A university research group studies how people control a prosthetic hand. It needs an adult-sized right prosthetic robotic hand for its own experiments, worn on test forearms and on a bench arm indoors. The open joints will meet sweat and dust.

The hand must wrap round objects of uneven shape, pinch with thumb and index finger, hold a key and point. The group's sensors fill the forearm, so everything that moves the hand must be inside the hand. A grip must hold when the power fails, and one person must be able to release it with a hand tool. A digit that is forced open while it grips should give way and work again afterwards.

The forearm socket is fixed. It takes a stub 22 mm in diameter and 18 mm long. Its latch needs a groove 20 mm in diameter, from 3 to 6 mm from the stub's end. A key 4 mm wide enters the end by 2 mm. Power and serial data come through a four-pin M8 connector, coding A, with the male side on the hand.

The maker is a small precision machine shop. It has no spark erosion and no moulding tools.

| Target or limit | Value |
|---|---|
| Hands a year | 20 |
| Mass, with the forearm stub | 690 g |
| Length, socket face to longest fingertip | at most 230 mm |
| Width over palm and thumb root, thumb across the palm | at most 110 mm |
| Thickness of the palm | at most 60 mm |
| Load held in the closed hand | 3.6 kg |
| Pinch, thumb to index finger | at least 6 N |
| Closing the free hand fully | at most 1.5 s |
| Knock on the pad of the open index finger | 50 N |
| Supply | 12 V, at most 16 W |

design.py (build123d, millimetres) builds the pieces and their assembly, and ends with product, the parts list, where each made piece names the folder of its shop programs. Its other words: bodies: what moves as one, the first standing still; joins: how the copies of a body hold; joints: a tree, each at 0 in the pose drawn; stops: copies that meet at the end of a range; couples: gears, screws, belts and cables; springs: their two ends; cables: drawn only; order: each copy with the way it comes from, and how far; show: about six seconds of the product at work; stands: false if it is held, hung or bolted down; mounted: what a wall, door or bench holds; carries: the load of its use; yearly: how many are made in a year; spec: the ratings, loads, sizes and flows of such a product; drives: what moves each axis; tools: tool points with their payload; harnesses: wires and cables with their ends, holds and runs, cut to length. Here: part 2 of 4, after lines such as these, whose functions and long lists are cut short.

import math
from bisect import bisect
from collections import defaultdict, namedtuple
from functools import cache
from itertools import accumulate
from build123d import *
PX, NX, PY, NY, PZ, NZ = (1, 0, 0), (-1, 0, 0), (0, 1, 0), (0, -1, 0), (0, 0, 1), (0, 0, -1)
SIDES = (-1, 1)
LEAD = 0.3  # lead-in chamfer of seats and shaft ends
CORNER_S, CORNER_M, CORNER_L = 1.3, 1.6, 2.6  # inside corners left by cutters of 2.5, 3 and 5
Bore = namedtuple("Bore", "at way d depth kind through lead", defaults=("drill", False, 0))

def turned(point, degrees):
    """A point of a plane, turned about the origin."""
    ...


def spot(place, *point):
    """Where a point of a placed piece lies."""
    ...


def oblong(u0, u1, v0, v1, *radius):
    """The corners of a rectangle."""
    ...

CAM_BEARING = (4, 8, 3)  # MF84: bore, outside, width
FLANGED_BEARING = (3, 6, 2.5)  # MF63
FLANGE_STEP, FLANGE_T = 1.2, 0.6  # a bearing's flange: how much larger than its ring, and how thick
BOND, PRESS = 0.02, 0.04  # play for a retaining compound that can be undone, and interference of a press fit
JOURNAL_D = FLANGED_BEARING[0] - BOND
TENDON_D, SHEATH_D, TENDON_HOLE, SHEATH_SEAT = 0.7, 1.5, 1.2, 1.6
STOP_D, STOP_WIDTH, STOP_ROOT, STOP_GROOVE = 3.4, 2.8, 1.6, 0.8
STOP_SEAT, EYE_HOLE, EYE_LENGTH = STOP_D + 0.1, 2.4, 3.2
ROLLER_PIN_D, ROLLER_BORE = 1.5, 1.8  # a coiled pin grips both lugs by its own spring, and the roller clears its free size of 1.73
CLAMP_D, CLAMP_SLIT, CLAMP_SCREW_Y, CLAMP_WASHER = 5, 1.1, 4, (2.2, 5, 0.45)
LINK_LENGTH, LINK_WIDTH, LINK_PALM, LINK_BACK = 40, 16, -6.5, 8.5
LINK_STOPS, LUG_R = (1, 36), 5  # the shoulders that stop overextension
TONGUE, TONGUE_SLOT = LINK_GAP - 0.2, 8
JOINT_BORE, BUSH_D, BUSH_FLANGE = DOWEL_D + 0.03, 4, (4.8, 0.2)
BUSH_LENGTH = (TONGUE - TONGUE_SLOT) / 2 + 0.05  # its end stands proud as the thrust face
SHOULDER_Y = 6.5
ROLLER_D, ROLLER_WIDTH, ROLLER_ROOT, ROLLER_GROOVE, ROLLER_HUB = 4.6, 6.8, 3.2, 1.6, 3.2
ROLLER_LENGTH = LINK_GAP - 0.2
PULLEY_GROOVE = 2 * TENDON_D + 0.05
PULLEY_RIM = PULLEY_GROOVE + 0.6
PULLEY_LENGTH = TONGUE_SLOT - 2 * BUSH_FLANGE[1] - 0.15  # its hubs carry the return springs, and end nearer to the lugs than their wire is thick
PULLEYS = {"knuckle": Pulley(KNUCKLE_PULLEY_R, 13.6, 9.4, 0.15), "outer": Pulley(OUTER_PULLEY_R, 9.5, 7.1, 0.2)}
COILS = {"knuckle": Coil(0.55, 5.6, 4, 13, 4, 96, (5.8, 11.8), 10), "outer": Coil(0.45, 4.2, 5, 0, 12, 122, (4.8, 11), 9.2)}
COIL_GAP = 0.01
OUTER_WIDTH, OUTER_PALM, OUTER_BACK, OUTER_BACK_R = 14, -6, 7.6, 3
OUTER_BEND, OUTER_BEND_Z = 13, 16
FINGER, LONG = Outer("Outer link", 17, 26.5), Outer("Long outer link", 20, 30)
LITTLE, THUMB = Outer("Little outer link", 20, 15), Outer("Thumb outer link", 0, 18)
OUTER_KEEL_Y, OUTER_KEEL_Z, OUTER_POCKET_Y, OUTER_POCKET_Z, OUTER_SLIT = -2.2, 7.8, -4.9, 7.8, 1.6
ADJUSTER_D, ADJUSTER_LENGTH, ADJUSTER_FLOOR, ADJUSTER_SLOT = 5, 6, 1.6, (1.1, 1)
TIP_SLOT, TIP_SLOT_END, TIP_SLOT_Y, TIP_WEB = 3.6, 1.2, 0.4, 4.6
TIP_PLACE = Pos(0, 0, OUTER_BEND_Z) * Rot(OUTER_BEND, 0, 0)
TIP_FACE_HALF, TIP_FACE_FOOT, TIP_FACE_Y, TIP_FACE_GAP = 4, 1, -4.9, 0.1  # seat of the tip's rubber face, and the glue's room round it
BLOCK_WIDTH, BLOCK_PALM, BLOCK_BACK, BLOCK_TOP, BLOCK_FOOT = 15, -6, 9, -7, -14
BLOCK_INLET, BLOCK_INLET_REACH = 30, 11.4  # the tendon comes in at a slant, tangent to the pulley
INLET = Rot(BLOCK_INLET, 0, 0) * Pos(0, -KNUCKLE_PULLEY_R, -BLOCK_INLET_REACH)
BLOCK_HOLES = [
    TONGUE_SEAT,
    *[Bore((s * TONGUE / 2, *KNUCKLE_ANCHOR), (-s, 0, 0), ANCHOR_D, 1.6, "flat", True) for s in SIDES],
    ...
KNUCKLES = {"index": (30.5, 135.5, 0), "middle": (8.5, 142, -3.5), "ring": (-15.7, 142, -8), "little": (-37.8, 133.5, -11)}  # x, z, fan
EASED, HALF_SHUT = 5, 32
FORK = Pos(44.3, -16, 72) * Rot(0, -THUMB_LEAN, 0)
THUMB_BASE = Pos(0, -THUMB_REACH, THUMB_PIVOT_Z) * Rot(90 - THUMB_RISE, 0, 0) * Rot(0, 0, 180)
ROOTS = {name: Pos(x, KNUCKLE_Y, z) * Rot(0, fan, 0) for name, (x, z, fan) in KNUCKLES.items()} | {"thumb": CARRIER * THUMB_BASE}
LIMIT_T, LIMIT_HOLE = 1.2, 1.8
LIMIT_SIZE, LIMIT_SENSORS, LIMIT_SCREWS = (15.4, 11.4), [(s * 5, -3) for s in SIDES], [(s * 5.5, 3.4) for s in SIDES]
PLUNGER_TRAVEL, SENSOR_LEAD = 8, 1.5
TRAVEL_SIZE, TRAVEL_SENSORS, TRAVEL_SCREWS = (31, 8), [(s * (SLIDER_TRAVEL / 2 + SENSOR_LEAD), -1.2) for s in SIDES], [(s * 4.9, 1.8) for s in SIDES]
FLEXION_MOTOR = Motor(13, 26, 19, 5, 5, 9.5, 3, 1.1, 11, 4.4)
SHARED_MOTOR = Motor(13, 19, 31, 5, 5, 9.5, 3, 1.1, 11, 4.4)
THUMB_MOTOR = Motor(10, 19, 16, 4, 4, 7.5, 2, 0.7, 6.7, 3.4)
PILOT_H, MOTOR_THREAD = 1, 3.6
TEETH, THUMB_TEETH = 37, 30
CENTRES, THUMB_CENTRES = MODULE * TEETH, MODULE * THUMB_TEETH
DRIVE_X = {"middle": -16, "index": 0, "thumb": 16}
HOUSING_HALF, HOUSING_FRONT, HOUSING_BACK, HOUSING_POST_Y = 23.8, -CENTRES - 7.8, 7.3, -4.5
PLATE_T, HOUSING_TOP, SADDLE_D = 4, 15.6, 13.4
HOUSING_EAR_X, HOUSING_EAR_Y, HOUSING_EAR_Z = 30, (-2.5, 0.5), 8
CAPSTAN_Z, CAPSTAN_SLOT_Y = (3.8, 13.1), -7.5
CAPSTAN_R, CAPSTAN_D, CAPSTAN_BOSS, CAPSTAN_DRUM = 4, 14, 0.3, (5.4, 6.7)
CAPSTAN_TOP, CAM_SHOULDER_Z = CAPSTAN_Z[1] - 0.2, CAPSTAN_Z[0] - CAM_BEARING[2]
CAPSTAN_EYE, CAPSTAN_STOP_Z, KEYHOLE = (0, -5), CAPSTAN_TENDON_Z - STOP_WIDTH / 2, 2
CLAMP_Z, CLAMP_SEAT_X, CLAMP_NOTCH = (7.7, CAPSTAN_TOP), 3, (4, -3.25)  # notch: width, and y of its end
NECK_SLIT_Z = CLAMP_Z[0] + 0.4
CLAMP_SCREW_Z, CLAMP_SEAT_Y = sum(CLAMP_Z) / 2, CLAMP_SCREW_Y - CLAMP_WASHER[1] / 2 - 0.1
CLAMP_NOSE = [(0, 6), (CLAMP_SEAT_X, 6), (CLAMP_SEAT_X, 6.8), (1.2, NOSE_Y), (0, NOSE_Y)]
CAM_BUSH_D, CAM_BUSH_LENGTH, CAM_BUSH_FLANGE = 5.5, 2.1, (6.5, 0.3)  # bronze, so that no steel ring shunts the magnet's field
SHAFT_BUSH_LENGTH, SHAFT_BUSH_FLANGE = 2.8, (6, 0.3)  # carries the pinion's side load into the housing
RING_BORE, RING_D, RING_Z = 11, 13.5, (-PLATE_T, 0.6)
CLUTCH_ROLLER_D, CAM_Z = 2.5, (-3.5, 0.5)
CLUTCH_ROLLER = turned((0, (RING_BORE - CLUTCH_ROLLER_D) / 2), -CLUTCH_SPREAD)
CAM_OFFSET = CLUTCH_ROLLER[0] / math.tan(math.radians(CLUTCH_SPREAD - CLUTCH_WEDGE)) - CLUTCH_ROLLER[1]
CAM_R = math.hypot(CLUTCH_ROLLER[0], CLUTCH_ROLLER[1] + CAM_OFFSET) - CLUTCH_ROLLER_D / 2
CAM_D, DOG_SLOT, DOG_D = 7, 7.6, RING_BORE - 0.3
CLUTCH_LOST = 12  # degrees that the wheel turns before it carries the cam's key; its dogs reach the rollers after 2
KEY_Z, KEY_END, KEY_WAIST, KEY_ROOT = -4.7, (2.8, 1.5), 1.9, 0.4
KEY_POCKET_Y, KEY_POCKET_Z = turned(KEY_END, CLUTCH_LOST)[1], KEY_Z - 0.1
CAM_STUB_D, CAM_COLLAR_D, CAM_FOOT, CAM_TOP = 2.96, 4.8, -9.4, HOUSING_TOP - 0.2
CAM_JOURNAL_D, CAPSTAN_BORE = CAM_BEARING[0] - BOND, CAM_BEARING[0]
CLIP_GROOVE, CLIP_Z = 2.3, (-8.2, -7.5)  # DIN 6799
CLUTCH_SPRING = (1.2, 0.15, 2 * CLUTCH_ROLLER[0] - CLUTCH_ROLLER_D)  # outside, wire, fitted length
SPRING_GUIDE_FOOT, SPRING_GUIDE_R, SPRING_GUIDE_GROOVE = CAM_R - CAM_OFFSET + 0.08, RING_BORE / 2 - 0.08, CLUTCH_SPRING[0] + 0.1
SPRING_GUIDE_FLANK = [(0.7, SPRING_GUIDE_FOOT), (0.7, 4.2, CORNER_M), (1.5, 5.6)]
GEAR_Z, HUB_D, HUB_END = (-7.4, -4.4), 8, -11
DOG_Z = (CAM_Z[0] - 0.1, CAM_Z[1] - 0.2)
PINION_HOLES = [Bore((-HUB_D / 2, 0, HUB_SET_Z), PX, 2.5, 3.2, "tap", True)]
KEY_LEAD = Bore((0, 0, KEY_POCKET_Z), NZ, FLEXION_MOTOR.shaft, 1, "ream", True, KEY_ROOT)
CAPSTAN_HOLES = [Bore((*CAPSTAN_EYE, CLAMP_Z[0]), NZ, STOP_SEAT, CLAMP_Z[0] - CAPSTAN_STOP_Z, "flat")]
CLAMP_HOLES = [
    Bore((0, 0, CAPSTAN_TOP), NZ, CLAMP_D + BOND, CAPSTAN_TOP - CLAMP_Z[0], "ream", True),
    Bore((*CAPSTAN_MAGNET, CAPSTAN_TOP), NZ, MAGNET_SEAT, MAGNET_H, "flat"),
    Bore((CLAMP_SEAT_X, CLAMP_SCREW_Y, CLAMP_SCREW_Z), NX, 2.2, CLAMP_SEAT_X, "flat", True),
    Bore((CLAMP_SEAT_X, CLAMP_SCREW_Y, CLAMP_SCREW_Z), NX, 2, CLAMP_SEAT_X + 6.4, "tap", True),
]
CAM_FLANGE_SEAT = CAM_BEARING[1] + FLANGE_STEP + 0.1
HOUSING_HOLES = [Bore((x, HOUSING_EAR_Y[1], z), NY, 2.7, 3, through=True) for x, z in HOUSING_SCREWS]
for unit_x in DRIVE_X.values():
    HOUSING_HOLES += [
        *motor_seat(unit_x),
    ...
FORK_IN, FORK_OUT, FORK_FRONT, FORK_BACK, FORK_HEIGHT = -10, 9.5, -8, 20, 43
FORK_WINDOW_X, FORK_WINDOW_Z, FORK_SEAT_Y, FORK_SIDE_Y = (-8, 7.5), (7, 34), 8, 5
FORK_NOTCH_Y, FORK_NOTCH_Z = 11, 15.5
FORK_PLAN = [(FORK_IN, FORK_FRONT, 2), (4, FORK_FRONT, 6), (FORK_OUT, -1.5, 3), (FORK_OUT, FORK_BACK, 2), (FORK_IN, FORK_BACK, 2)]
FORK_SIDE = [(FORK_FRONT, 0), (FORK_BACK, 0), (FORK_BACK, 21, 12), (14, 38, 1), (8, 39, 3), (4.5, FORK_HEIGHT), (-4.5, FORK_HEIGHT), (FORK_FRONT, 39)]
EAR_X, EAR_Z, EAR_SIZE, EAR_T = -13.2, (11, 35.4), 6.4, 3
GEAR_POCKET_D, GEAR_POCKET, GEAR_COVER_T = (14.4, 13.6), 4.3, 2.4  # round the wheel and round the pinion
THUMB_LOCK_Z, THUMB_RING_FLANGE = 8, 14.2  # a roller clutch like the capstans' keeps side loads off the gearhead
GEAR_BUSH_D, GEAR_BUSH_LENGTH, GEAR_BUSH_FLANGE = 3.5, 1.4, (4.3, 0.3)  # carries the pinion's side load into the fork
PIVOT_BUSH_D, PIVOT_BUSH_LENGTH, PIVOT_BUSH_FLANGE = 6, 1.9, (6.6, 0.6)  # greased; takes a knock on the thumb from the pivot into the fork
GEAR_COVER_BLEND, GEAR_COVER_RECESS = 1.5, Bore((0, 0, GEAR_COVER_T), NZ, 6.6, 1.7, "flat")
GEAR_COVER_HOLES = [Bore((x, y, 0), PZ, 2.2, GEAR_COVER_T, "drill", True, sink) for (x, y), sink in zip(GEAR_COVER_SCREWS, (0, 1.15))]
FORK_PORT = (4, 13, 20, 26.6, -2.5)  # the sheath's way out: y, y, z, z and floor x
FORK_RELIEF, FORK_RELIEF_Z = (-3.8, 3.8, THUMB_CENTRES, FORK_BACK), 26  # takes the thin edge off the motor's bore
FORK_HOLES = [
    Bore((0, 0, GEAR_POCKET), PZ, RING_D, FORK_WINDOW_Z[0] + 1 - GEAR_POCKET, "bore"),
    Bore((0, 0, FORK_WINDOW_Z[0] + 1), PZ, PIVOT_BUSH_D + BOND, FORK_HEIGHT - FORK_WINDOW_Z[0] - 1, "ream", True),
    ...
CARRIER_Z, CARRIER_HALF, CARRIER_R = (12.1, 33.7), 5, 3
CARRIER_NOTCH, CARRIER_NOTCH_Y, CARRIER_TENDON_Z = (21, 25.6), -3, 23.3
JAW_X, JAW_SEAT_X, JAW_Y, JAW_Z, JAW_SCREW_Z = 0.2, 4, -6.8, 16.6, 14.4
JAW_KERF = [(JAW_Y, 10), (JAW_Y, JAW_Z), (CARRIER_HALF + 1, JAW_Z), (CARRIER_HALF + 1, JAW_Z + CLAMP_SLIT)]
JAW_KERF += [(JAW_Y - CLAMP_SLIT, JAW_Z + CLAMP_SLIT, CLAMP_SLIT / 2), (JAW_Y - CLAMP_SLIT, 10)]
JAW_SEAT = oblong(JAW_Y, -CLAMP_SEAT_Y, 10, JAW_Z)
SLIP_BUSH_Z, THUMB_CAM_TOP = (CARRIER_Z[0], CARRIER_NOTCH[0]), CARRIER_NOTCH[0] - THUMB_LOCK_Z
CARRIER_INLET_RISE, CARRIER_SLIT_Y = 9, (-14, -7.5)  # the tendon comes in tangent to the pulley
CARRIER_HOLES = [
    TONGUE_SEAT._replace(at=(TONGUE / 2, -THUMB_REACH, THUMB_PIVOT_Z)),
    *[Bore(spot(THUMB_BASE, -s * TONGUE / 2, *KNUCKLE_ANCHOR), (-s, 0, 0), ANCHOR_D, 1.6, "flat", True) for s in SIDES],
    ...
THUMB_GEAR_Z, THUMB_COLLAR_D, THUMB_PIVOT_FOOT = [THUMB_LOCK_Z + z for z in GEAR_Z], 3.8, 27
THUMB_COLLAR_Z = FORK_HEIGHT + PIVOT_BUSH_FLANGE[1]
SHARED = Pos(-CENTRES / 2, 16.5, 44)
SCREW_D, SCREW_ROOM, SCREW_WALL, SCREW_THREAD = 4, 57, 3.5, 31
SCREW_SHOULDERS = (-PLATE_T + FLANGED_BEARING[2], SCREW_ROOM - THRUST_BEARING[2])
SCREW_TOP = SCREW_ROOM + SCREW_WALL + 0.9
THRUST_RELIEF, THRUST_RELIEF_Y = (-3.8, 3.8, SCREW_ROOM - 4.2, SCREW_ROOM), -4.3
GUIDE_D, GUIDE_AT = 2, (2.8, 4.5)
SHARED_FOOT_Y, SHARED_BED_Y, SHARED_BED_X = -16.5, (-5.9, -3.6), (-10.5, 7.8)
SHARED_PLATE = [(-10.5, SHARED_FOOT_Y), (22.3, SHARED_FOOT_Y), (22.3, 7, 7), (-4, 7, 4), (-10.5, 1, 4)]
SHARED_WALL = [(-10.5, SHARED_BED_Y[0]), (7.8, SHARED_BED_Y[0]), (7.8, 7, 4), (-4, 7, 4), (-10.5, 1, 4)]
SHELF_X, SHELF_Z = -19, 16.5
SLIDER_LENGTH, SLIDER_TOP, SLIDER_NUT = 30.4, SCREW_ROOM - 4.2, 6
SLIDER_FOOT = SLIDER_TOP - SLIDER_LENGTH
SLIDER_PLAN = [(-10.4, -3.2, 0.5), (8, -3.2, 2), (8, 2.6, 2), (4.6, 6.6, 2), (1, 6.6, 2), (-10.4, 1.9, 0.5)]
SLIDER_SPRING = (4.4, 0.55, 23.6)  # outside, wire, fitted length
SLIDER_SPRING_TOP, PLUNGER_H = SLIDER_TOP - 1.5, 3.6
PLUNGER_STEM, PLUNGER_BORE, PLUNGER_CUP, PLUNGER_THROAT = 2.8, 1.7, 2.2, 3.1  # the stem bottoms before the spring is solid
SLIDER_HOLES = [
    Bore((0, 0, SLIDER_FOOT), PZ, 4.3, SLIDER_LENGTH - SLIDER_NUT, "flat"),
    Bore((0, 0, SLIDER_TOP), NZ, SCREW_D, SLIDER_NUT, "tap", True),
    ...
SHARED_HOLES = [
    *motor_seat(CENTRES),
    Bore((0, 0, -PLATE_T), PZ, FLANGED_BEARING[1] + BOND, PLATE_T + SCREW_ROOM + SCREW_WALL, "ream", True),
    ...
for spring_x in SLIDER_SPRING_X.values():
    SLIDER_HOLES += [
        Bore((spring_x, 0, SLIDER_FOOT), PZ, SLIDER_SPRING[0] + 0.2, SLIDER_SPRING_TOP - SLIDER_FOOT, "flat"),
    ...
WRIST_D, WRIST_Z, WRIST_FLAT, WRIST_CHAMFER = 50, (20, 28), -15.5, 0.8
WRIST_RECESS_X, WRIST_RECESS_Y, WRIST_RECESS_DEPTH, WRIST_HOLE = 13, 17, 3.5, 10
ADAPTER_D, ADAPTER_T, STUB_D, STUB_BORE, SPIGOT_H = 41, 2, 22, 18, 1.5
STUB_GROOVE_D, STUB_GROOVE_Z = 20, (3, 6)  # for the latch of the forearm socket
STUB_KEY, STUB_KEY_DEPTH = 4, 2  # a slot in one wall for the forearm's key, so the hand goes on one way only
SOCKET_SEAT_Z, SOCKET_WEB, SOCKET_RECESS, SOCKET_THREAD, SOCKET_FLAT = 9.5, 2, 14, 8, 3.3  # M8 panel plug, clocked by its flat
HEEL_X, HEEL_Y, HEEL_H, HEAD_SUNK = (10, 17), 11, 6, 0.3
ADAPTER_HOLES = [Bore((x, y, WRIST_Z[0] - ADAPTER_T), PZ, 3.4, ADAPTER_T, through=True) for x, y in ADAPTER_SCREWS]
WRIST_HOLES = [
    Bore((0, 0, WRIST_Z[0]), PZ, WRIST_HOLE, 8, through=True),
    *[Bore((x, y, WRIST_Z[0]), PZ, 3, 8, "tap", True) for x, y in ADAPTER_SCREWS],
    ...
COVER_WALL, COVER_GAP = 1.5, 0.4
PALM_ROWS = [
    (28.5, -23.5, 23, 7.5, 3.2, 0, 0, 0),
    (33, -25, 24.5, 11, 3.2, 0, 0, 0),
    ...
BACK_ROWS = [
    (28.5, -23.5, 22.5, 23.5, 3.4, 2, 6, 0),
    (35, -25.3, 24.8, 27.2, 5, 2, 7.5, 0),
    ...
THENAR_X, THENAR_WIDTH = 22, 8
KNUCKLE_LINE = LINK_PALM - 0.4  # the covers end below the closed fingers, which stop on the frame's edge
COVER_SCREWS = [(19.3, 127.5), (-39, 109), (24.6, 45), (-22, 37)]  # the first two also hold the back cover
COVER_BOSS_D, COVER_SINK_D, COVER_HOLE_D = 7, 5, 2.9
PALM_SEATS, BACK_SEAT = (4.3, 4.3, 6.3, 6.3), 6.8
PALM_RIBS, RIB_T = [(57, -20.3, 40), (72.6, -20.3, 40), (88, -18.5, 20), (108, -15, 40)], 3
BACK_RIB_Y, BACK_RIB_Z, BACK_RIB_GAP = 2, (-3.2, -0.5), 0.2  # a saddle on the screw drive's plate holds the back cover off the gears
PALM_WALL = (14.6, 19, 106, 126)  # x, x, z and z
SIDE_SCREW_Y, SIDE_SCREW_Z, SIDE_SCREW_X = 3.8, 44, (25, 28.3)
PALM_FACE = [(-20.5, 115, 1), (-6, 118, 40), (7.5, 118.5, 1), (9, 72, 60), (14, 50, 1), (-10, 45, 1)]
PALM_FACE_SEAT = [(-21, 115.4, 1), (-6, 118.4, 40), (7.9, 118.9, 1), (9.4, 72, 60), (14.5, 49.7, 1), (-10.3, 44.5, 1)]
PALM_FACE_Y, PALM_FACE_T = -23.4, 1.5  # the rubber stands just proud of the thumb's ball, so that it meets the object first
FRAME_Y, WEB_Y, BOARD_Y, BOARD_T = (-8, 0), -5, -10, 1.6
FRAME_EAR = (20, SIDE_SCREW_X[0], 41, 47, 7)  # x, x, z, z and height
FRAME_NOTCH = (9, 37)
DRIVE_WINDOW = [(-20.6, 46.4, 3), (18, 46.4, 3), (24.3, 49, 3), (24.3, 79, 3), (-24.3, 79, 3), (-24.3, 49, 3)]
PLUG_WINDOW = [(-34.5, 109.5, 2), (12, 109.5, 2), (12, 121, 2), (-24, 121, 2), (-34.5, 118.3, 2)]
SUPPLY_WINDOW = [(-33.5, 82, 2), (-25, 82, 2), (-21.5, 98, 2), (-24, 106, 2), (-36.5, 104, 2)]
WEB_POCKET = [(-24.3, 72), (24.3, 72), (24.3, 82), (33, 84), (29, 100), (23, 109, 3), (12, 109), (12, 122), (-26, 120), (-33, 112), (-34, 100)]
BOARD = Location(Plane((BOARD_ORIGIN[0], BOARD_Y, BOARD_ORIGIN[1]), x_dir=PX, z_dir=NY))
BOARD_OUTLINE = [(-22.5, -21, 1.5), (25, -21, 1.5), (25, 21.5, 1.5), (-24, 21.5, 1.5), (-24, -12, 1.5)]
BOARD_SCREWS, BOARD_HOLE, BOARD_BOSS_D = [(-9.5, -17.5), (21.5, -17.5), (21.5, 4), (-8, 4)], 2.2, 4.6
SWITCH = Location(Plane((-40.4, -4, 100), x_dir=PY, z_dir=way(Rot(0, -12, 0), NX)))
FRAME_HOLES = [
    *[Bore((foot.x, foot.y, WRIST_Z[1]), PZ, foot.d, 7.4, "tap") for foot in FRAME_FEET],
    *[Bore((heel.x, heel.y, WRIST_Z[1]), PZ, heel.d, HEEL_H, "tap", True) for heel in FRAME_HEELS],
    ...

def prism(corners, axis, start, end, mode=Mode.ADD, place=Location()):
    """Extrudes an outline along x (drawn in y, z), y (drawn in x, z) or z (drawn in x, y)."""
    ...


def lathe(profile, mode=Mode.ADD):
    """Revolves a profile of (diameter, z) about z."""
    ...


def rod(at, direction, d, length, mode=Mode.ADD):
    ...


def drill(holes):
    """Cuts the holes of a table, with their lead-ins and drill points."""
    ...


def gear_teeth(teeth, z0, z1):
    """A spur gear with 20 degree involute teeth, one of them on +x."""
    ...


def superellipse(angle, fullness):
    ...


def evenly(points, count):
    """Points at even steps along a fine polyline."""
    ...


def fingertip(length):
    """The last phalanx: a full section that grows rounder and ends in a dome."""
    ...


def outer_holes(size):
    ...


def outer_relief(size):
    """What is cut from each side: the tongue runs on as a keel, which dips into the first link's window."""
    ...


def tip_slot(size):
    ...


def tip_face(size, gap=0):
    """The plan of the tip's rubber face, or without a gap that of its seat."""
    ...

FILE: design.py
def outer_link(size):
    _, rest, tip = size
    half, stop = OUTER_WIDTH / 2, LINK_STOPS[1] - LINK_LENGTH
    with BuildPart() as link:
        section = [(-half, OUTER_PALM), (half, OUTER_PALM), (half, OUTER_BACK, OUTER_BACK_R), (-half, OUTER_BACK, OUTER_BACK_R)]
        prism(section, "z", -8, OUTER_BEND_Z + 4)
        bend = [spot(TIP_PLACE, 0, y, 0)[1:] for y in (10, -8)]
        heel = [(-7, -1), (-3.4, -4.6, 2), turned((5.4, stop), -rest), turned((11, stop), -rest)]
        prism(heel + bend, "x", -OUTER_WIDTH, OUTER_WIDTH, Mode.INTERSECT)
        for s in SIDES:
            prism(outer_relief(size), "x", s * TONGUE / 2, s * OUTER_WIDTH, Mode.SUBTRACT)
        add(TIP_PLACE * fingertip(tip))
        for s in SIDES:
            prism(tip_slot(size), "x", s * TIP_WEB / 2, s * OUTER_WIDTH, Mode.SUBTRACT, TIP_PLACE)
        prism(tip_face(size), "y", 2 * OUTER_PALM, TIP_FACE_Y, Mode.SUBTRACT, TIP_PLACE)
        prism(oblong(-TONGUE_SLOT / 2, TONGUE_SLOT / 2, -10, OUTER_POCKET_Z, CORNER_M), "y", OUTER_POCKET_Y, OUTER_BACK, Mode.SUBTRACT)
        prism(oblong(-OUTER_SLIT / 2, OUTER_SLIT / 2, -10, OUTER_POCKET_Z, OUTER_SLIT / 2), "y", OUTER_PALM, OUTER_POCKET_Y, Mode.SUBTRACT)
        drill(outer_holes(size))
    return link.part


@cache
def make_outer_link():
    return outer_link(FINGER)


@cache
def make_long_outer_link():
    return outer_link(LONG)


@cache
def make_little_outer_link():
    return outer_link(LITTLE)


@cache
def make_thumb_outer_link():
    return outer_link(THUMB)


def outer_link_face(size):
    """The rubber on the palm side of a fingertip, ground flush with it."""
    with BuildPart() as face:
        add(fingertip(size.tip))
        prism(tip_face(size, TIP_FACE_GAP), "y", 2 * OUTER_PALM, TIP_FACE_Y, Mode.INTERSECT)
    return face.part


@cache
def make_outer_link_face():
    return outer_link_face(FINGER)


@cache
def make_long_outer_link_face():
    return outer_link_face(LONG)


@cache
def make_little_outer_link_face():
    return outer_link_face(LITTLE)


@cache
def make_thumb_outer_link_face():
    return outer_link_face(THUMB)


KNUCKLE_HEAD = [(BLOCK_BACK, LINK_STOPS[0]), (4.6, LINK_STOPS[0], CORNER_L), (2.4, 6, 2.4), (BLOCK_PALM, 6, 6)]
KNUCKLE_RELIEF = [(-9, BLOCK_TOP), (SHOULDER_Y, BLOCK_TOP, CORNER_M), (SHOULDER_Y, 9), (-9, 9)]


@cache
def make_knuckle_block():
    inlet = spot(INLET, 0, 0, 0)[1:]
    slope = math.tan(math.radians(BLOCK_INLET))
    foot = [(BLOCK_PALM, BLOCK_FOOT), (inlet[0] + (BLOCK_FOOT - inlet[1]) / slope, BLOCK_FOOT), (BLOCK_BACK, inlet[1] + (BLOCK_BACK - inlet[0]) * slope, 3)]
    with BuildPart() as block:
        prism(foot + KNUCKLE_HEAD, "x", -BLOCK_WIDTH / 2, BLOCK_WIDTH / 2)
        for s in SIDES:
            prism(KNUCKLE_RELIEF, "x", s * TONGUE / 2, s * BLOCK_WIDTH, Mode.SUBTRACT)
        prism(oblong(-TONGUE_SLOT / 2, TONGUE_SLOT / 2, -10, 10), "z", BLOCK_TOP, 10, Mode.SUBTRACT)
        drill(BLOCK_HOLES)
    return block.part


def wheel_profile(length, hub, width, d, groove, root):
    """The outside of a grooved wheel with a hub at each side, from -z to +z."""
    half = [(hub - 0.4, length / 2), (hub, length / 2 - 0.2), (hub, width / 2), (d, width / 2), (d, groove / 2), (root, groove / 2)]
    return [(dia, -z) for dia, z in half] + half[::-1]


def pulley_profile(joint):
    r, flange, hub, _ = PULLEYS[joint]
    return wheel_profile(PULLEY_LENGTH, hub, PULLEY_RIM, flange, PULLEY_GROOVE, 2 * r - TENDON_D)


def bush_profile(d, length, flange):
    """The outside of a flanged bush, whose shoulder is at z = 0."""
    return [(flange[0], -flange[1]), (flange[0], 0), (d, 0), (d, length - 0.2), (d - 0.4, length)]


def bored(profile, bore):
    with BuildPart() as piece:
        lathe([(bore, profile[0][1]), *profile, (bore, profile[-1][1])])
    return piece.part


ROLLER_PROFILE = wheel_profile(ROLLER_LENGTH, ROLLER_HUB, ROLLER_WIDTH, ROLLER_D, ROLLER_GROOVE, ROLLER_ROOT)
JOINT_BUSH = bush_profile(BUSH_D, BUSH_LENGTH, BUSH_FLANGE), JOINT_BORE
SHAFT_BUSH = bush_profile(FLEXION_MOTOR.pilot - BOND, SHAFT_BUSH_LENGTH, SHAFT_BUSH_FLANGE), FLEXION_MOTOR.shaft + 0.01
CAM_BUSH = bush_profile(CAM_BUSH_D, CAM_BUSH_LENGTH, CAM_BUSH_FLANGE), CAM_BEARING[0] + 0.01
GEAR_BUSH = bush_profile(GEAR_BUSH_D, GEAR_BUSH_LENGTH, GEAR_BUSH_FLANGE), THUMB_MOTOR.shaft + 0.01
PIVOT_BUSH = bush_profile(PIVOT_BUSH_D, PIVOT_BUSH_LENGTH, PIVOT_BUSH_FLANGE), FLANGED_BEARING[0] + 0.01
ADJUSTER_PROFILE = [(ADJUSTER_D - 1, 0), (ADJUSTER_D, 0.5), (ADJUSTER_D, ADJUSTER_LENGTH - LEAD), (ADJUSTER_D - 2 * LEAD, ADJUSTER_LENGTH)]


@cache
def make_knuckle_pulley():
    return bored(pulley_profile("knuckle"), JOINT_BORE)


@cache
def make_outer_pulley():
    return bored(pulley_profile("outer"), JOINT_BORE)


@cache
def make_guide_roller():
    return bored(ROLLER_PROFILE, ROLLER_BORE)


@cache
def make_joint_bush():
    return bored(*JOINT_BUSH)


@cache
def make_tendon_adjuster():
    width, depth = ADJUSTER_SLOT
    with BuildPart() as adjuster:
        add(bored(ADJUSTER_PROFILE, EYE_HOLE))
        drill([Bore((0, 0, ADJUSTER_LENGTH), NZ, STOP_SEAT, ADJUSTER_LENGTH - ADJUSTER_FLOOR, "flat")])
        prism(oblong(-ADJUSTER_D, ADJUSTER_D, -width / 2, width / 2), "z", ADJUSTER_LENGTH - depth, ADJUSTER_LENGTH, Mode.SUBTRACT)
    return adjuster.part


@cache
def make_tendon_stop():
    with BuildPart() as ball:
        Sphere(STOP_D / 2)
        Box(STOP_SEAT, STOP_SEAT, STOP_WIDTH, mode=Mode.INTERSECT)
        lathe(oblong(STOP_ROOT, STOP_SEAT, -STOP_GROOVE / 2, STOP_GROOVE / 2), Mode.SUBTRACT)
    return ball.part


def spring_wrap(coil, flexed):
    return 360 * coil.turns + coil.lean - coil.splay + flexed


def spring_path(coil, flexed, legs):
    """Tip of the short leg, start and end of the coil, tip of the long leg."""
    wrap = spring_wrap(coil, flexed)
    end = Pos((coil.wire + COIL_GAP) * wrap / 360, 0, 0) * Rot(wrap, 0, 0)
    return (0, coil.r, -legs[0]), (0, coil.r, 0), spot(end, 0, coil.r, 0), spot(end, 0, coil.r, legs[1])


def return_spring(coil, flexed):
    tip, start, end, other_tip = spring_path(coil, flexed, coil.legs)
    turns = Plane.YZ * Edge.make_helix(coil.wire + COIL_GAP, end[0], coil.r)
    path = Wire([Edge.make_line(tip, start), turns, Edge.make_line(turns @ 1, other_tip)])
    with BuildPart() as spring:
        with BuildSketch(Plane(tip)):
            Circle(coil.wire / 2)
        sweep(path=path)
    return spring.part


@cache
def make_return_spring():
    return return_spring(COILS["knuckle"], 0)


@cache
def make_return_spring_eased():
    return return_spring(COILS["knuckle"], EASED)


@cache
def make_return_spring_wound():
    return return_spring(COILS["knuckle"], HALF_SHUT)


@cache
def make_outer_return_spring():
    return return_spring(COILS["outer"], 0)


# ======== Thumb rotation


@cache
def make_thumb_fork():
    low, high = FORK_WINDOW_Z
    with BuildPart() as fork:
        prism(FORK_PLAN, "z", 0, FORK_HEIGHT)
        prism(FORK_SIDE, "x", FORK_IN, FORK_OUT, Mode.INTERSECT)
        for z in EAR_Z:
            prism(oblong(EAR_X - EAR_SIZE / 2, FORK_IN, z - EAR_SIZE / 2, z + EAR_SIZE / 2), "y", FORK_SEAT_Y - EAR_T, FORK_SEAT_Y)
        prism(oblong(*FORK_WINDOW_X, low, high, CORNER_L), "y", FORK_FRONT, FORK_SEAT_Y, Mode.SUBTRACT)
        side = [(FORK_FRONT, low), (FORK_NOTCH_Y, low, CORNER_M), (FORK_NOTCH_Y, FORK_NOTCH_Z, CORNER_M), (FORK_SIDE_Y, FORK_NOTCH_Z)]
        prism([*side, (FORK_SIDE_Y, high, CORNER_M), (FORK_FRONT, high)], "x", 1, FORK_OUT, Mode.SUBTRACT)
        prism(oblong(*FORK_PORT[:4], CORNER_M), "x", FORK_IN, FORK_PORT[4], Mode.SUBTRACT)
        prism(oblong(*FORK_RELIEF), "z", FORK_RELIEF_Z, FORK_HEIGHT, Mode.SUBTRACT)
        with BuildSketch():
            for y, d in zip((0, THUMB_CENTRES), GEAR_POCKET_D):
                with Locations((0, y)):
                    Circle(d / 2)
        extrude(amount=GEAR_POCKET, mode=Mode.SUBTRACT)
        drill(FORK_HOLES)
    return fork.part


@cache
def make_gear_cover():
    with BuildPart() as cover:
        prism(FORK_PLAN, "z", 0, GEAR_COVER_T)
        fillet(cover.edges().group_by(Axis.Z)[0], GEAR_COVER_BLEND)
        drill([*GEAR_COVER_HOLES, GEAR_COVER_RECESS])
    return cover.part


@cache
def make_thumb_carrier():
    def on_base(corners):
        return [(*spot(THUMB_BASE, 0, c[0], c[1])[1:], *c[2:]) for c in corners]

    low, high = CARRIER_Z
    with BuildPart() as carrier:
        column = [(-TONGUE / 2, -CARRIER_HALF), (TONGUE / 2, -CARRIER_HALF), (TONGUE / 2, CARRIER_HALF, CARRIER_R), (-TONGUE / 2, CARRIER_HALF, CARRIER_R)]
        prism(column, "z", low, high)
        neck = [(-CARRIER_HALF, 26, CORNER_L), (-CARRIER_HALF, high), (0, high), (0, low), (FORK_FRONT, low, CORNER_L)]
        prism(on_base([(BLOCK_BACK, -6), *KNUCKLE_HEAD, (BLOCK_PALM, BLOCK_TOP, 6)]) + neck, "x", -TONGUE / 2, TONGUE / 2)
        prism(oblong(SHOULDER_Y, BLOCK_BACK, -6, LINK_STOPS[0]), "x", -BLOCK_WIDTH / 2, BLOCK_WIDTH / 2, place=THUMB_BASE)
        prism(oblong(-TONGUE_SLOT / 2, TONGUE_SLOT / 2, -12, 12), "z", BLOCK_TOP, 10, Mode.SUBTRACT, THUMB_BASE)
        prism(oblong(CARRIER_NOTCH_Y, 2 * CARRIER_HALF, *CARRIER_NOTCH, CORNER_M), "x", -TONGUE, TONGUE, Mode.SUBTRACT)
        prism(oblong(-OUTER_SLIT / 2, OUTER_SLIT / 2, *CARRIER_SLIT_Y, OUTER_SLIT / 2), "z", CARRIER_TENDON_Z, high, Mode.SUBTRACT)
        prism(JAW_KERF, "x", JAW_X, TONGUE, Mode.SUBTRACT)
        prism(oblong(JAW_Y, 0, low, JAW_Z), "x", JAW_X, JAW_X + CLAMP_SLIT, Mode.SUBTRACT)
        prism(JAW_SEAT, "x", JAW_SEAT_X, TONGUE, Mode.SUBTRACT)
        drill(CARRIER_HOLES)
    return carrier.part


SLIP_BUSH_PROFILE = [(CLAMP_D, SLIP_BUSH_Z[0]), (CLAMP_D, SLIP_BUSH_Z[1] - 0.2), (CLAMP_D - 0.4, SLIP_BUSH_Z[1])]


@cache
def make_slip_bush():
    with BuildPart() as bush:
        add(bored(SLIP_BUSH_PROFILE, CAPSTAN_BORE))
        prism(oblong(-CLAMP_SLIT / 2, CLAMP_SLIT / 2, -CLAMP_D, 0), "z", *SLIP_BUSH_Z, Mode.SUBTRACT)
    return bush.part


THUMB_PIVOT_PROFILE = [
    (JOURNAL_D - 2 * LEAD, THUMB_PIVOT_FOOT),
    (JOURNAL_D, THUMB_PIVOT_FOOT + LEAD),
    (JOURNAL_D, THUMB_COLLAR_Z),
    (THUMB_COLLAR_D, THUMB_COLLAR_Z),
    (THUMB_COLLAR_D, THUMB_COLLAR_Z + 0.8),
]


@cache
def make_thumb_pivot():
    return bored(THUMB_PIVOT_PROFILE, 0)


@cache
def make_thumb_gear_bush():
    return bored(*GEAR_BUSH)


@cache
def make_thumb_pivot_bush():
    return bored(*PIVOT_BUSH)


@cache
def make_thumb_gear():
    with BuildPart() as gear:
        gear_teeth(THUMB_TEETH, *THUMB_GEAR_Z)
        with BuildSketch():
            Circle(THUMB_MOTOR.shaft / 2)
            split(bisect_by=Plane.YZ.offset(-THUMB_MOTOR.flat))
        extrude(amount=GEAR_POCKET, mode=Mode.SUBTRACT)
    return gear.part


# ======== Capstan drives


@cache
def make_drive_housing():
    front = [(-HOUSING_HALF, HOUSING_FRONT, 7.8), (HOUSING_HALF, HOUSING_FRONT, 7.8)]
    with BuildPart() as housing:
        prism([*front, (HOUSING_HALF, HOUSING_BACK, 7), (-HOUSING_HALF, HOUSING_BACK, 7)], "z", -PLATE_T, 0)
        prism([*front, (HOUSING_HALF, HOUSING_POST_Y), (-HOUSING_HALF, HOUSING_POST_Y)], "z", 0, HOUSING_TOP)
        ear = [(20, HOUSING_POST_Y), (HOUSING_HALF, HOUSING_POST_Y), (HOUSING_HALF, HOUSING_EAR_Y[0])]
        ear += [(HOUSING_EAR_X, HOUSING_EAR_Y[0]), (HOUSING_EAR_X, HOUSING_EAR_Y[1]), (20, HOUSING_EAR_Y[1])]
        for s in SIDES:
            prism([(s * x, y) for x, y in ear], "z", HOUSING_EAR_Z, HOUSING_TOP)
        with BuildSketch():
            with Locations(*[(x, 0) for x in DRIVE_X.values()]):
                Circle(SADDLE_D / 2)
        extrude(amount=HOUSING_TOP, mode=Mode.SUBTRACT)
        prism(oblong(HOUSING_FRONT - 1, CAPSTAN_SLOT_Y, *CAPSTAN_Z), "x", -HOUSING_EAR_X, HOUSING_EAR_X, Mode.SUBTRACT)
        drill(HOUSING_HOLES)
    return housing.part


@cache
def make_pinion():
    with BuildPart() as pinion:
        gear_teeth(TEETH, *GEAR_Z)
        lathe([(0, HUB_END), (HUB_D - 2 * LEAD, HUB_END), (HUB_D, HUB_END + LEAD), (HUB_D, GEAR_Z[0]), (0, GEAR_Z[0])])
        drill([Bore((0, 0, GEAR_Z[1]), NZ, FLEXION_MOTOR.shaft, GEAR_Z[1] - HUB_END, "ream", True, LEAD), *PINION_HOLES])
    return pinion.part


def clutch_wheel(teeth):
    """The driven gear; its two dogs free the rollers, and then its pocket carries the cam's key."""
    with BuildPart() as wheel:
        gear_teeth(teeth, *GEAR_Z)
        lathe([(0, GEAR_Z[1]), (DOG_D, GEAR_Z[1]), (DOG_D, DOG_Z[1] - LEAD), (DOG_D - 2 * LEAD, DOG_Z[1]), (0, DOG_Z[1])])
        prism(oblong(-DOG_SLOT / 2, DOG_SLOT / 2, -DOG_D, DOG_D), "z", *DOG_Z, Mode.SUBTRACT)
        prism(oblong(-DOG_SLOT / 2, DOG_SLOT / 2, -KEY_POCKET_Y, KEY_POCKET_Y, CORNER_S), "z", KEY_POCKET_Z, DOG_Z[0], Mode.SUBTRACT)
        drill([Bore((0, 0, GEAR_Z[0]), PZ, FLEXION_MOTOR.shaft, KEY_POCKET_Z - GEAR_Z[0], "ream", True, LEAD), KEY_LEAD])
    return wheel.part


@cache
def make_clutch_wheel():
    return clutch_wheel(TEETH)


@cache
def make_thumb_clutch_wheel():
    return clutch_wheel(THUMB_TEETH)


@cache
def make_shaft_bush():
    return bored(*SHAFT_BUSH)


@cache
def make_cam_bush():
    return bored(*CAM_BUSH)


@cache
def make_spring_guide():
    middle = sum(CAM_Z) / 2
    with BuildPart() as guide:
        prism(SPRING_GUIDE_FLANK + [(-x, *rest) for x, *rest in SPRING_GUIDE_FLANK[::-1]], "z", *CAM_Z)
        lathe(oblong(0, 2 * SPRING_GUIDE_R, *RING_Z), Mode.INTERSECT)
        groove = oblong(0, CLUTCH_ROLLER[1] + SPRING_GUIDE_GROOVE / 2, middle - SPRING_GUIDE_GROOVE / 2, middle + SPRING_GUIDE_GROOVE / 2)
        prism(groove, "x", -CAM_D, CAM_D, Mode.SUBTRACT)
    return guide.part


RING_PROFILE = [(RING_D + PRESS, RING_Z[0]), (RING_D + PRESS, RING_Z[1] - LEAD), (RING_D + PRESS - 2 * LEAD, RING_Z[1])]


@cache
def make_clutch_ring():
    return bored(RING_PROFILE, RING_BORE)


THUMB_RING_SEAT = GEAR_POCKET - THUMB_LOCK_Z
THUMB_RING_PROFILE = [(THUMB_RING_FLANGE, RING_Z[0]), (THUMB_RING_FLANGE, THUMB_RING_SEAT), (RING_D + PRESS, THUMB_RING_SEAT)]
THUMB_RING_PROFILE += [(d, z - RING_Z[1] + CAPSTAN_Z[0]) for d, z in RING_PROFILE[1:]]
THUMB_RING_BORES = [(RING_BORE, RING_Z[1]), (CAM_FLANGE_SEAT, CAM_SHOULDER_Z + FLANGE_T), (CAM_BEARING[1] + BOND, CAPSTAN_Z[0])]


@cache
def make_thumb_clutch_ring():
    """The rollers' race, and above it the seat of the thumb's lower bearing."""
    with BuildPart() as ring:
        add(bored(THUMB_RING_PROFILE, 0))
        drill([Bore((0, 0, RING_Z[0]), PZ, d, z - RING_Z[0], "flat") for d, z in THUMB_RING_BORES])
    return ring.part


CAM_STUB = [(CAM_STUB_D - 2 * LEAD, CAM_FOOT), (CAM_STUB_D, CAM_FOOT + LEAD), (CAM_STUB_D, KEY_Z - KEY_ROOT)]
CAM_ROOT = [(CAM_STUB_D + 2 * KEY_ROOT, z) for z in (KEY_Z, CAM_Z[0])]
CAM_COLLAR = [(CAM_COLLAR_D, CAM_Z[1]), (CAM_COLLAR_D, CAM_SHOULDER_Z)]


def cam_journal(top):
    return [(CAM_JOURNAL_D, CAM_SHOULDER_Z), (CAM_JOURNAL_D, top - LEAD), (CAM_JOURNAL_D - 2 * LEAD, top)]

def clutch_cam(top, stock=0):
    """Two eccentric faces for the rollers, and a key for the wheel; stock is what is left on the faces to grind."""
    x, y = KEY_END
    flank = [(x, y), (x - (KEY_WAIST - y) / math.tan(math.radians(CLUTCH_LOST)), KEY_WAIST)]
    half = flank + [(-u, v) for u, v in flank[::-1]]
    with BuildPart() as cam:
        with BuildSketch(Plane.XY.offset(CAM_Z[0])):
            Circle(CAM_D / 2)
            for s in SIDES:
                with Locations((0, s * CAM_OFFSET)):
                    Circle(CAM_R + stock, mode=Mode.INTERSECT)
        extrude(amount=CAM_Z[1] - CAM_Z[0])
        prism(half + [(-u, -v) for u, v in half], "z", KEY_Z, CAM_Z[0])
        add(bored(CAM_STUB + CAM_ROOT + CAM_COLLAR + cam_journal(top), 0))
        lathe(oblong(CLIP_GROOVE, RING_BORE, *CLIP_Z), Mode.SUBTRACT)
    return cam.part


@cache
def make_clutch_cam():
    return clutch_cam(CAM_TOP)


@cache
def make_thumb_clutch_cam():
    return clutch_cam(THUMB_CAM_TOP)


CAPSTAN_PROFILE = [
    (CAM_COLLAR_D, CAPSTAN_Z[0]),
    (CAM_COLLAR_D, CAPSTAN_Z[0] + CAPSTAN_BOSS),
    (CAPSTAN_D, CAPSTAN_Z[0] + CAPSTAN_BOSS),
    (CAPSTAN_D, CAPSTAN_DRUM[0]),
    (2 * CAPSTAN_R - TENDON_D, CAPSTAN_DRUM[0]),
    (2 * CAPSTAN_R - TENDON_D, CAPSTAN_DRUM[1]),
    (CAPSTAN_D, CAPSTAN_DRUM[1]),
    (CAPSTAN_D, CLAMP_Z[0]),
    (CLAMP_D, CLAMP_Z[0]),
    (CLAMP_D, CAPSTAN_TOP - 0.2),
    (CLAMP_D - 0.4, CAPSTAN_TOP),
]


@cache
def make_capstan():
    """The drum, and above it the slit neck that the clamp squeezes onto the cam's shaft."""
    with BuildPart() as capstan:
        add(bored(CAPSTAN_PROFILE, CAPSTAN_BORE))
        drill(CAPSTAN_HOLES)
        prism(oblong(-KEYHOLE / 2, KEYHOLE / 2, -CAPSTAN_D, CAPSTAN_EYE[1]), "z", CAPSTAN_DRUM[1], CLAMP_Z[0], Mode.SUBTRACT)
        prism(oblong(-CLAMP_SLIT / 2, CLAMP_SLIT / 2, -CLAMP_D, CLAMP_D), "z", NECK_SLIT_Z, CAPSTAN_TOP, Mode.SUBTRACT)
    return capstan.part


@cache
def make_capstan_clamp():
    width, end = CLAMP_NOTCH
    with BuildPart() as clamp:
        lathe(oblong(0, CAPSTAN_D, *CLAMP_Z))
        prism(CLAMP_NOSE, "z", *CLAMP_Z)
        prism(oblong(CLAMP_SEAT_X, CAPSTAN_D, CLAMP_SEAT_Y, CAPSTAN_D), "z", *CLAMP_Z, Mode.SUBTRACT)
        prism(oblong(-CLAMP_SLIT / 2, CLAMP_SLIT / 2, 0, CAPSTAN_D), "z", *CLAMP_Z, Mode.SUBTRACT)
        prism(oblong(-width / 2, width / 2, -CAPSTAN_D, end, CORNER_M), "z", *CLAMP_Z, Mode.SUBTRACT)
        drill(CLAMP_HOLES)
    return clamp.part


# ======== Screw drive


@cache
def make_screw_housing():
    with BuildPart() as housing:
        prism(SHARED_PLATE, "z", -PLATE_T, 0)
        prism(SHARED_WALL, "z", SCREW_ROOM, SCREW_ROOM + SCREW_WALL)
        left, right = SHARED_BED_X
        bed = [(left, 0), (right, 0), (right, SCREW_ROOM + SCREW_WALL), (SHELF_X, SCREW_ROOM + SCREW_WALL), (SHELF_X, SHELF_Z, 1), (left, SHELF_Z, CORNER_L)]
        prism(bed, "y", *SHARED_BED_Y)
        prism(oblong(*THRUST_RELIEF, CORNER_M), "y", THRUST_RELIEF_Y, 0, Mode.SUBTRACT)
        drill(SHARED_HOLES)
    return housing.part


SCREW_PROFILE = [
    (JOURNAL_D - 2 * LEAD, HUB_END),
    (JOURNAL_D, HUB_END + LEAD),
    (JOURNAL_D, SCREW_SHOULDERS[0]),
    (SCREW_D - 0.4, SCREW_SHOULDERS[0]),
    (SCREW_D, SCREW_SHOULDERS[0] + 0.2),
    (SCREW_D, SCREW_SHOULDERS[1] - 0.2),
    (SCREW_D - 0.4, SCREW_SHOULDERS[1]),
    (JOURNAL_D, SCREW_SHOULDERS[1]),
    (JOURNAL_D, SCREW_TOP - LEAD),
    (JOURNAL_D - 2 * LEAD, SCREW_TOP),
]


@cache
def make_lead_screw():
    with BuildPart() as screw:
        add(bored(SCREW_PROFILE, 0))
        prism(oblong(-3, -SHARED_MOTOR.flat, -3, 3), "z", HUB_END, GEAR_Z[0], Mode.SUBTRACT)
    return screw.part


@cache
def make_slider():
    with BuildPart() as slider:
        prism(SLIDER_PLAN, "z", SLIDER_FOOT, SLIDER_TOP)
        drill(SLIDER_HOLES)
    return slider.part


PLUNGER_PROFILE = [(SLIDER_SPRING[0], 0), (SLIDER_SPRING[0], PLUNGER_H), (PLUNGER_STEM, PLUNGER_H), (PLUNGER_STEM, PLUNGER_H + SLIDER_SPRING[2] - PLUNGER_TRAVEL)]


@cache
def make_spring_plunger():
    with BuildPart() as plunger:
        add(bored(PLUNGER_PROFILE, PLUNGER_BORE))
        drill([Bore((0, 0, 0), PZ, STOP_SEAT, PLUNGER_CUP, "flat"), Bore((0, 0, 0), PZ, EYE_HOLE, PLUNGER_THROAT, "flat")])
    return plunger.part


GUIDE_Z = (-PLATE_T + 0.5, SCREW_ROOM + SCREW_WALL)


@cache
def make_guide_rod():
    return bored([(GUIDE_D, z) for z in GUIDE_Z], 0)


# ======== Frame, wrist and covers


def knuckle_line(drop=0, dip=0):
    """The edge below the four knuckles in x and z, from the index to the little finger."""
    line, radius = [], (8,) if dip else ()
    for name in KNUCKLES:
        right, left = (spot(ROOTS[name], s * (6 if dip else 9), 0, KNUCKLE_LINE - drop)[::2] for s in (1, -1))
        if line and dip:
            line.append(((line[-1][0] + right[0]) / 2, (line[-1][1] + right[1]) / 2 - dip, *radius))
        line += [(*right, *radius), (*left, *radius)]
    return line


def below_knuckles(drop):
    """All of the palm that lies below the wavy edge of the covers."""
    line = knuckle_line(drop, dip=0.8)
    return [(-60, 0), (60, 0), (60, line[0][1] - 12), *line, (-60, line[-1][1] - 14)]


def fork_room(gap):
    """The fork's outline in x and z with a gap round it, open to the outside."""
    low, high = -GEAR_COVER_T - gap, FORK_HEIGHT + gap
    return [spot(FORK, x, 0, z)[::2] for x, z in oblong(FORK_IN - gap, 30, low, high)]


@cache
def make_palm_frame():
    line = knuckle_line(KNUCKLE_LINE - LINK_PALM)
    left = [(PALM_ROWS[k][1], PALM_ROWS[k][0], 10) for k in (7, 5)]
    bay = [(FORK_IN - 0.3, -GEAR_COVER_T), (FORK_IN - 0.3, FORK_HEIGHT + 5, CORNER_L), (6.5, FORK_HEIGHT + 5, CORNER_L), (6.5, FORK_HEIGHT), (9.5, FORK_HEIGHT)]
    plan = [(PALM_ROWS[0][1], WRIST_Z[1]), (-FRAME_NOTCH[0], WRIST_Z[1]), (-FRAME_NOTCH[0], FRAME_NOTCH[1], 4), (*FRAME_NOTCH, 4)]
    plan += [(FRAME_NOTCH[0], WRIST_Z[1]), (PALM_ROWS[0][2], WRIST_Z[1]), *[(*spot(FORK, c[0], 0, c[1])[::2], *c[2:]) for c in bay]]
    plan += [(line[0][0], 121), *line, *left]
    with BuildPart() as frame:
        prism(plan, "y", *FRAME_Y)
        prism(oblong(*FRAME_EAR[:4]), "y", FRAME_Y[1], FRAME_EAR[4])
        for s in SIDES:
            prism(oblong(s * HEEL_X[0], s * HEEL_X[1], WRIST_Z[1], WRIST_Z[1] + HEEL_H), "y", FRAME_Y[1], HEEL_Y)
        for x, y in BOARD_SCREWS:
            rod(spot(BOARD, x, y, 0), PY, BOARD_BOSS_D, FRAME_Y[0] - BOARD_Y)
        prism(WEB_POCKET, "y", WEB_Y, FRAME_Y[1], Mode.SUBTRACT)
        for name in KNUCKLES:  # a seat locates each knuckle block by its sides
            seat = oblong(-BLOCK_WIDTH / 2 - 0.05, BLOCK_WIDTH / 2 + 0.05, BLOCK_FOOT - CORNER_M, 0, CORNER_M)
            prism(seat, "y", BLOCK_PALM, 0, Mode.SUBTRACT, ROOTS[name])
        for window in (DRIVE_WINDOW, PLUG_WINDOW, SUPPLY_WINDOW):
            prism(window, "y", BOARD_Y, FRAME_EAR[4], Mode.SUBTRACT)
        prism([(-9, 3), (-6, 0, 3), (6, 0, 3), (9, 3)], "x", -5, 5, Mode.SUBTRACT, SWITCH)
        drill(FRAME_HOLES)
    return frame.part


WRIST_RECESS = [(-WRIST_RECESS_X - 2, -18), (-8.5, -12.5, 3), (-8.5, WRIST_RECESS_Y, 4), (8.5, WRIST_RECESS_Y, 4), (8.5, -12.5, 3), (WRIST_RECESS_X + 2, -18)]


@cache
def make_wrist_plate():
    with BuildPart() as plate:
        with BuildSketch(Plane.XY.offset(WRIST_Z[0])) as plan:
            Circle(WRIST_D / 2)
            with Locations((0, WRIST_FLAT)):
                Rectangle(WRIST_D, WRIST_D, align=(Align.CENTER, Align.MAX), mode=Mode.SUBTRACT)
            fillet(plan.vertices().group_by(Axis.Y)[0], 3)
        extrude(amount=WRIST_Z[1] - WRIST_Z[0])
        chamfer(plate.edges().group_by(Axis.Z)[0] + plate.edges().group_by(Axis.Z)[-1], WRIST_CHAMFER)
        prism(WRIST_RECESS, "z", WRIST_Z[1] - WRIST_RECESS_DEPTH, WRIST_Z[1], Mode.SUBTRACT)
        rod((0, 0, WRIST_Z[0]), PZ, STUB_D, SPIGOT_H + 0.2, Mode.SUBTRACT)
        drill(WRIST_HOLES)
    return plate.part


ADAPTER_STUB = [(STUB_D - 2, 0), (STUB_D, 1), (STUB_D, WRIST_Z[0] - ADAPTER_T), (ADAPTER_D - 1, WRIST_Z[0] - ADAPTER_T), (ADAPTER_D, WRIST_Z[0] - ADAPTER_T + 0.5)]
ADAPTER_SPIGOT = [(ADAPTER_D, WRIST_Z[0]), (STUB_D - 0.1, WRIST_Z[0]), (STUB_D - 0.1, WRIST_Z[0] + SPIGOT_H - LEAD), (STUB_D - 0.1 - 2 * LEAD, WRIST_Z[0] + SPIGOT_H)]


@cache
def make_wrist_adapter():
    floor = SOCKET_SEAT_Z + SOCKET_WEB
    with BuildPart() as adapter:
        inside = [(STUB_BORE, WRIST_Z[0] + SPIGOT_H), (STUB_BORE, floor), (0, floor), (0, SOCKET_SEAT_Z)]
        lathe([*ADAPTER_STUB, *ADAPTER_SPIGOT, *inside, (SOCKET_RECESS, SOCKET_SEAT_Z), (SOCKET_RECESS, 0)])
        lathe(oblong(STUB_GROOVE_D, ADAPTER_D, *STUB_GROOVE_Z), Mode.SUBTRACT)
        with BuildSketch():
            Circle(SOCKET_THREAD / 2 + 0.1)
            split(bisect_by=Plane.YZ.offset(-SOCKET_FLAT - 0.05))
        extrude(amount=floor, mode=Mode.SUBTRACT)
        prism(oblong(0, STUB_D, -STUB_KEY / 2, STUB_KEY / 2), "z", 0, STUB_KEY_DEPTH, Mode.SUBTRACT)
        drill(ADAPTER_HOLES)
    return adapter.part


def row_at(rows, z):
    """A cover's row at any height, on curves that pass through the given rows and never overshoot them."""
    rates = [[(v - u) / (b[0] - a[0]) for u, v in zip(a, b)] for a, b in zip(rows, rows[1:])]
    slopes = [rates[0], *([2 * p * q / (p + q) if p * q > 0 else 0 for p, q in zip(a, b)] for a, b in zip(rates, rates[1:])), rates[-1]]
    k = min(max(bisect([row[0] for row in rows], z) - 1, 0), len(rows) - 2)
    h = rows[k + 1][0] - rows[k][0]
    t = (z - rows[k][0]) / h
    weights = ((1 + 2 * t) * (1 - t) ** 2, t * t * (3 - 2 * t), t * (1 - t) ** 2 * h, t * t * (t - 1) * h)
    return [sum(w * v for w, v in zip(weights, values)) for values in zip(rows[k], rows[k + 1], slopes[k], slopes[k + 1])]


def cover_body(rows, rim, side, wall=0.0):
    """The solid under a cover's skin, from the frame's face at y = rim toward side; with a wall, the room inside it."""
    first, last, sections = rows[0][0] - bool(wall), rows[-1][0] - bool(wall), []
    for z in (first + (last - first) * k / 24 for k in range(25)):
        _, x0, x1, depth, fullness, lean_left, lean_right, swell = row_at(rows, z)
        steep = math.hypot(1, row_at(rows, z + 0.5)[3] - row_at(rows, z - 0.5)[3])
        half, past = (x1 - x0) / 2 - wall * 1.05, 0.2 * bool(wall)
        fine = []
        for k in range(401):
            u, v = superellipse(k * math.pi / 400, fullness) if 0 < k < 400 else (1 - k / 200, 0)
            x = (x0 + x1) / 2 + u * (half - v * (lean_right if u > 0 else lean_left))
            rise = depth - wall * steep + past + swell * math.exp(-(((x - THENAR_X) / THENAR_WIDTH) ** 2))
            fine.append(Vector(x, rim + side * (v * rise - past), z))
        skin = Edge.make_spline(evenly(fine, 24), parameters=list(range(25)))
        sections.append(Wire([skin, Edge.make_line(fine[-1], fine[0])]))
    return Solid.make_loft(sections)


def back_saddle():
    with BuildPart() as saddle:
        prism(oblong(-40, 50, BACK_RIB_Y, 20), "z", *BACK_RIB_Z, place=SHARED)
        plate = [(x + math.copysign(BACK_RIB_GAP, x), y + BACK_RIB_GAP, *radius) for x, y, *radius in SHARED_PLATE]
        prism(plate, "z", -PLATE_T, 0, Mode.SUBTRACT, SHARED)
    return saddle.part


def cover_room(rows, rim, side, screws, drop, ribs=(), walls=(), saddles=()):
    """The hollow of a cover, less its screw bosses, ribs, walls and saddles."""
    with BuildPart() as room:
        add(cover_body(rows, rim, side, COVER_WALL))
        prism(below_knuckles(drop + COVER_WALL), "y", -40, 40, Mode.INTERSECT)
        for x, z in screws:
            rod((x, -40, z), PY, COVER_BOSS_D, 80, Mode.SUBTRACT)
        for z, y, end in ribs:
            prism(oblong(-60, end, -40, y), "z", z - RIB_T / 2, z + RIB_T / 2, Mode.SUBTRACT)
        for wall in walls:
            prism(oblong(*wall, 1), "y", -40, 40, Mode.SUBTRACT)
        for saddle in saddles:
            add(saddle, mode=Mode.SUBTRACT)
    return room.part


@cache
def make_palm_cover():
    rim = FRAME_Y[0]
    with BuildPart() as cover:
        add(cover_body(PALM_ROWS, rim, -1))
        prism(below_knuckles(0), "y", -40, 40, Mode.INTERSECT)
        prism(PALM_FACE_SEAT, "y", PALM_FACE_Y - 2, PALM_FACE_Y + 3)
        prism(PALM_FACE_SEAT, "y", PALM_FACE_Y - 5, PALM_FACE_Y, Mode.SUBTRACT)
        add(cover_room(PALM_ROWS, rim, -1, COVER_SCREWS, 0, PALM_RIBS, [PALM_WALL]), mode=Mode.SUBTRACT)
        prism(fork_room(COVER_GAP), "y", -40, 0, Mode.SUBTRACT)
        for (x, z), seat in zip(COVER_SCREWS, PALM_SEATS):
            rod((x, rim, z), NY, COVER_HOLE_D, 20, Mode.SUBTRACT)
            rod((x, rim - seat, z), NY, COVER_SINK_D, 20, Mode.SUBTRACT)
    return cover.part


@cache
def make_back_cover():
    rim = FRAME_Y[1]
    with BuildPart() as cover:
        add(cover_body(BACK_ROWS, rim, 1))
        prism(below_knuckles(0.5), "y", -40, 40, Mode.INTERSECT)
        add(cover_room(BACK_ROWS, rim, 1, COVER_SCREWS[:2], 0.5, saddles=[back_saddle()]), mode=Mode.SUBTRACT)
        rod((SIDE_SCREW_X[0], SIDE_SCREW_Y, SIDE_SCREW_Z), PX, COVER_BOSS_D, SIDE_SCREW_X[1] - SIDE_SCREW_X[0])
        x0, x1, z0, z1, height = FRAME_EAR
        prism(oblong(x0 - COVER_GAP, x1, z0 - COVER_GAP, z1 + COVER_GAP), "y", rim, height + COVER_GAP, Mode.SUBTRACT)
        rod((x0, SIDE_SCREW_Y, SIDE_SCREW_Z), PX, 3.4, 20, Mode.SUBTRACT)
        behind_fork = [(10, -4), (FORK_BACK + COVER_GAP, -4), (FORK_BACK + COVER_GAP, 21.5), (14.3, 39), (10, 39)]
        prism(behind_fork, "x", FORK_IN - COVER_GAP, 30, Mode.SUBTRACT, FORK)
        for name in KNUCKLES:
            notch = [(-5, BLOCK_FOOT - COVER_GAP), (2.5, BLOCK_FOOT - COVER_GAP), (BLOCK_BACK + COVER_GAP, -10.5), (BLOCK_BACK + COVER_GAP, 0), (-5, 0)]
            prism(notch, "x", -BLOCK_WIDTH / 2 - COVER_GAP, BLOCK_WIDTH / 2 + COVER_GAP, Mode.SUBTRACT, ROOTS[name])
        for x, z in COVER_SCREWS[:2]:
            rod((x, rim, z), PY, COVER_HOLE_D, 30, Mode.SUBTRACT)
            rod((x, rim + BACK_SEAT, z), PY, COVER_SINK_D, 30, Mode.SUBTRACT)
    return cover.part


@cache
def make_palm_face():
    with BuildPart() as face:
        prism(PALM_FACE, "z", 0, PALM_FACE_T)
    return face.part


# ======== Boards


def bare_board(corners, thickness, screws, hole):
    with BuildPart() as board:
        prism(corners, "z", 0, thickness)
        with Locations(*screws):
            Hole(hole / 2)
    return board.part


def centred(size):
    return oblong(-size[0] / 2, size[0] / 2, -size[1] / 2, size[1] / 2, 1.5)


@cache
def make_main_board():
    return bare_board(BOARD_OUTLINE, BOARD_T, BOARD_SCREWS, BOARD_HOLE)


@cache
def make_limit_board():
    return bare_board(centred(LIMIT_SIZE), LIMIT_T, LIMIT_SCREWS, LIMIT_HOLE)


@cache
def make_travel_board():
    return bare_board(centred(TRAVEL_SIZE), LIMIT_T, TRAVEL_SCREWS, LIMIT_HOLE)


# ======== Coil springs and bought parts


def coil_spring(d, wire, length):
    return bored([(d, 0), (d, length)], d - 2 * wire)


@cache
def make_clutch_spring():
    return coil_spring(*CLUTCH_SPRING)


@cache
def make_differential_spring():
    return coil_spring(*SLIDER_SPRING)


@cache
def make_gearmotor(size):
    """Planetary head, motor and encoder; the head's face is at z = 0."""
    with BuildPart() as case:
        profile, z = [(size.shaft + 0.1, 3), (size.shaft + 0.1, -PILOT_H), (size.pilot - 0.02, -PILOT_H), (size.pilot - 0.02, 0)], 0
        for length in (size.head, size.motor, size.encoder):
            profile += [(size.d - 0.4, z), (size.d, z + 0.2), (size.d, z + length - 0.2)]
            z += length
        lathe([*profile, (size.d - 0.4, z), (0, z), (0, 3)])
        drill([Bore((s * size.screws / 2, 0, 0), PZ, 1.6, MOTOR_THREAD, "flat") for s in SIDES])
    return case.part
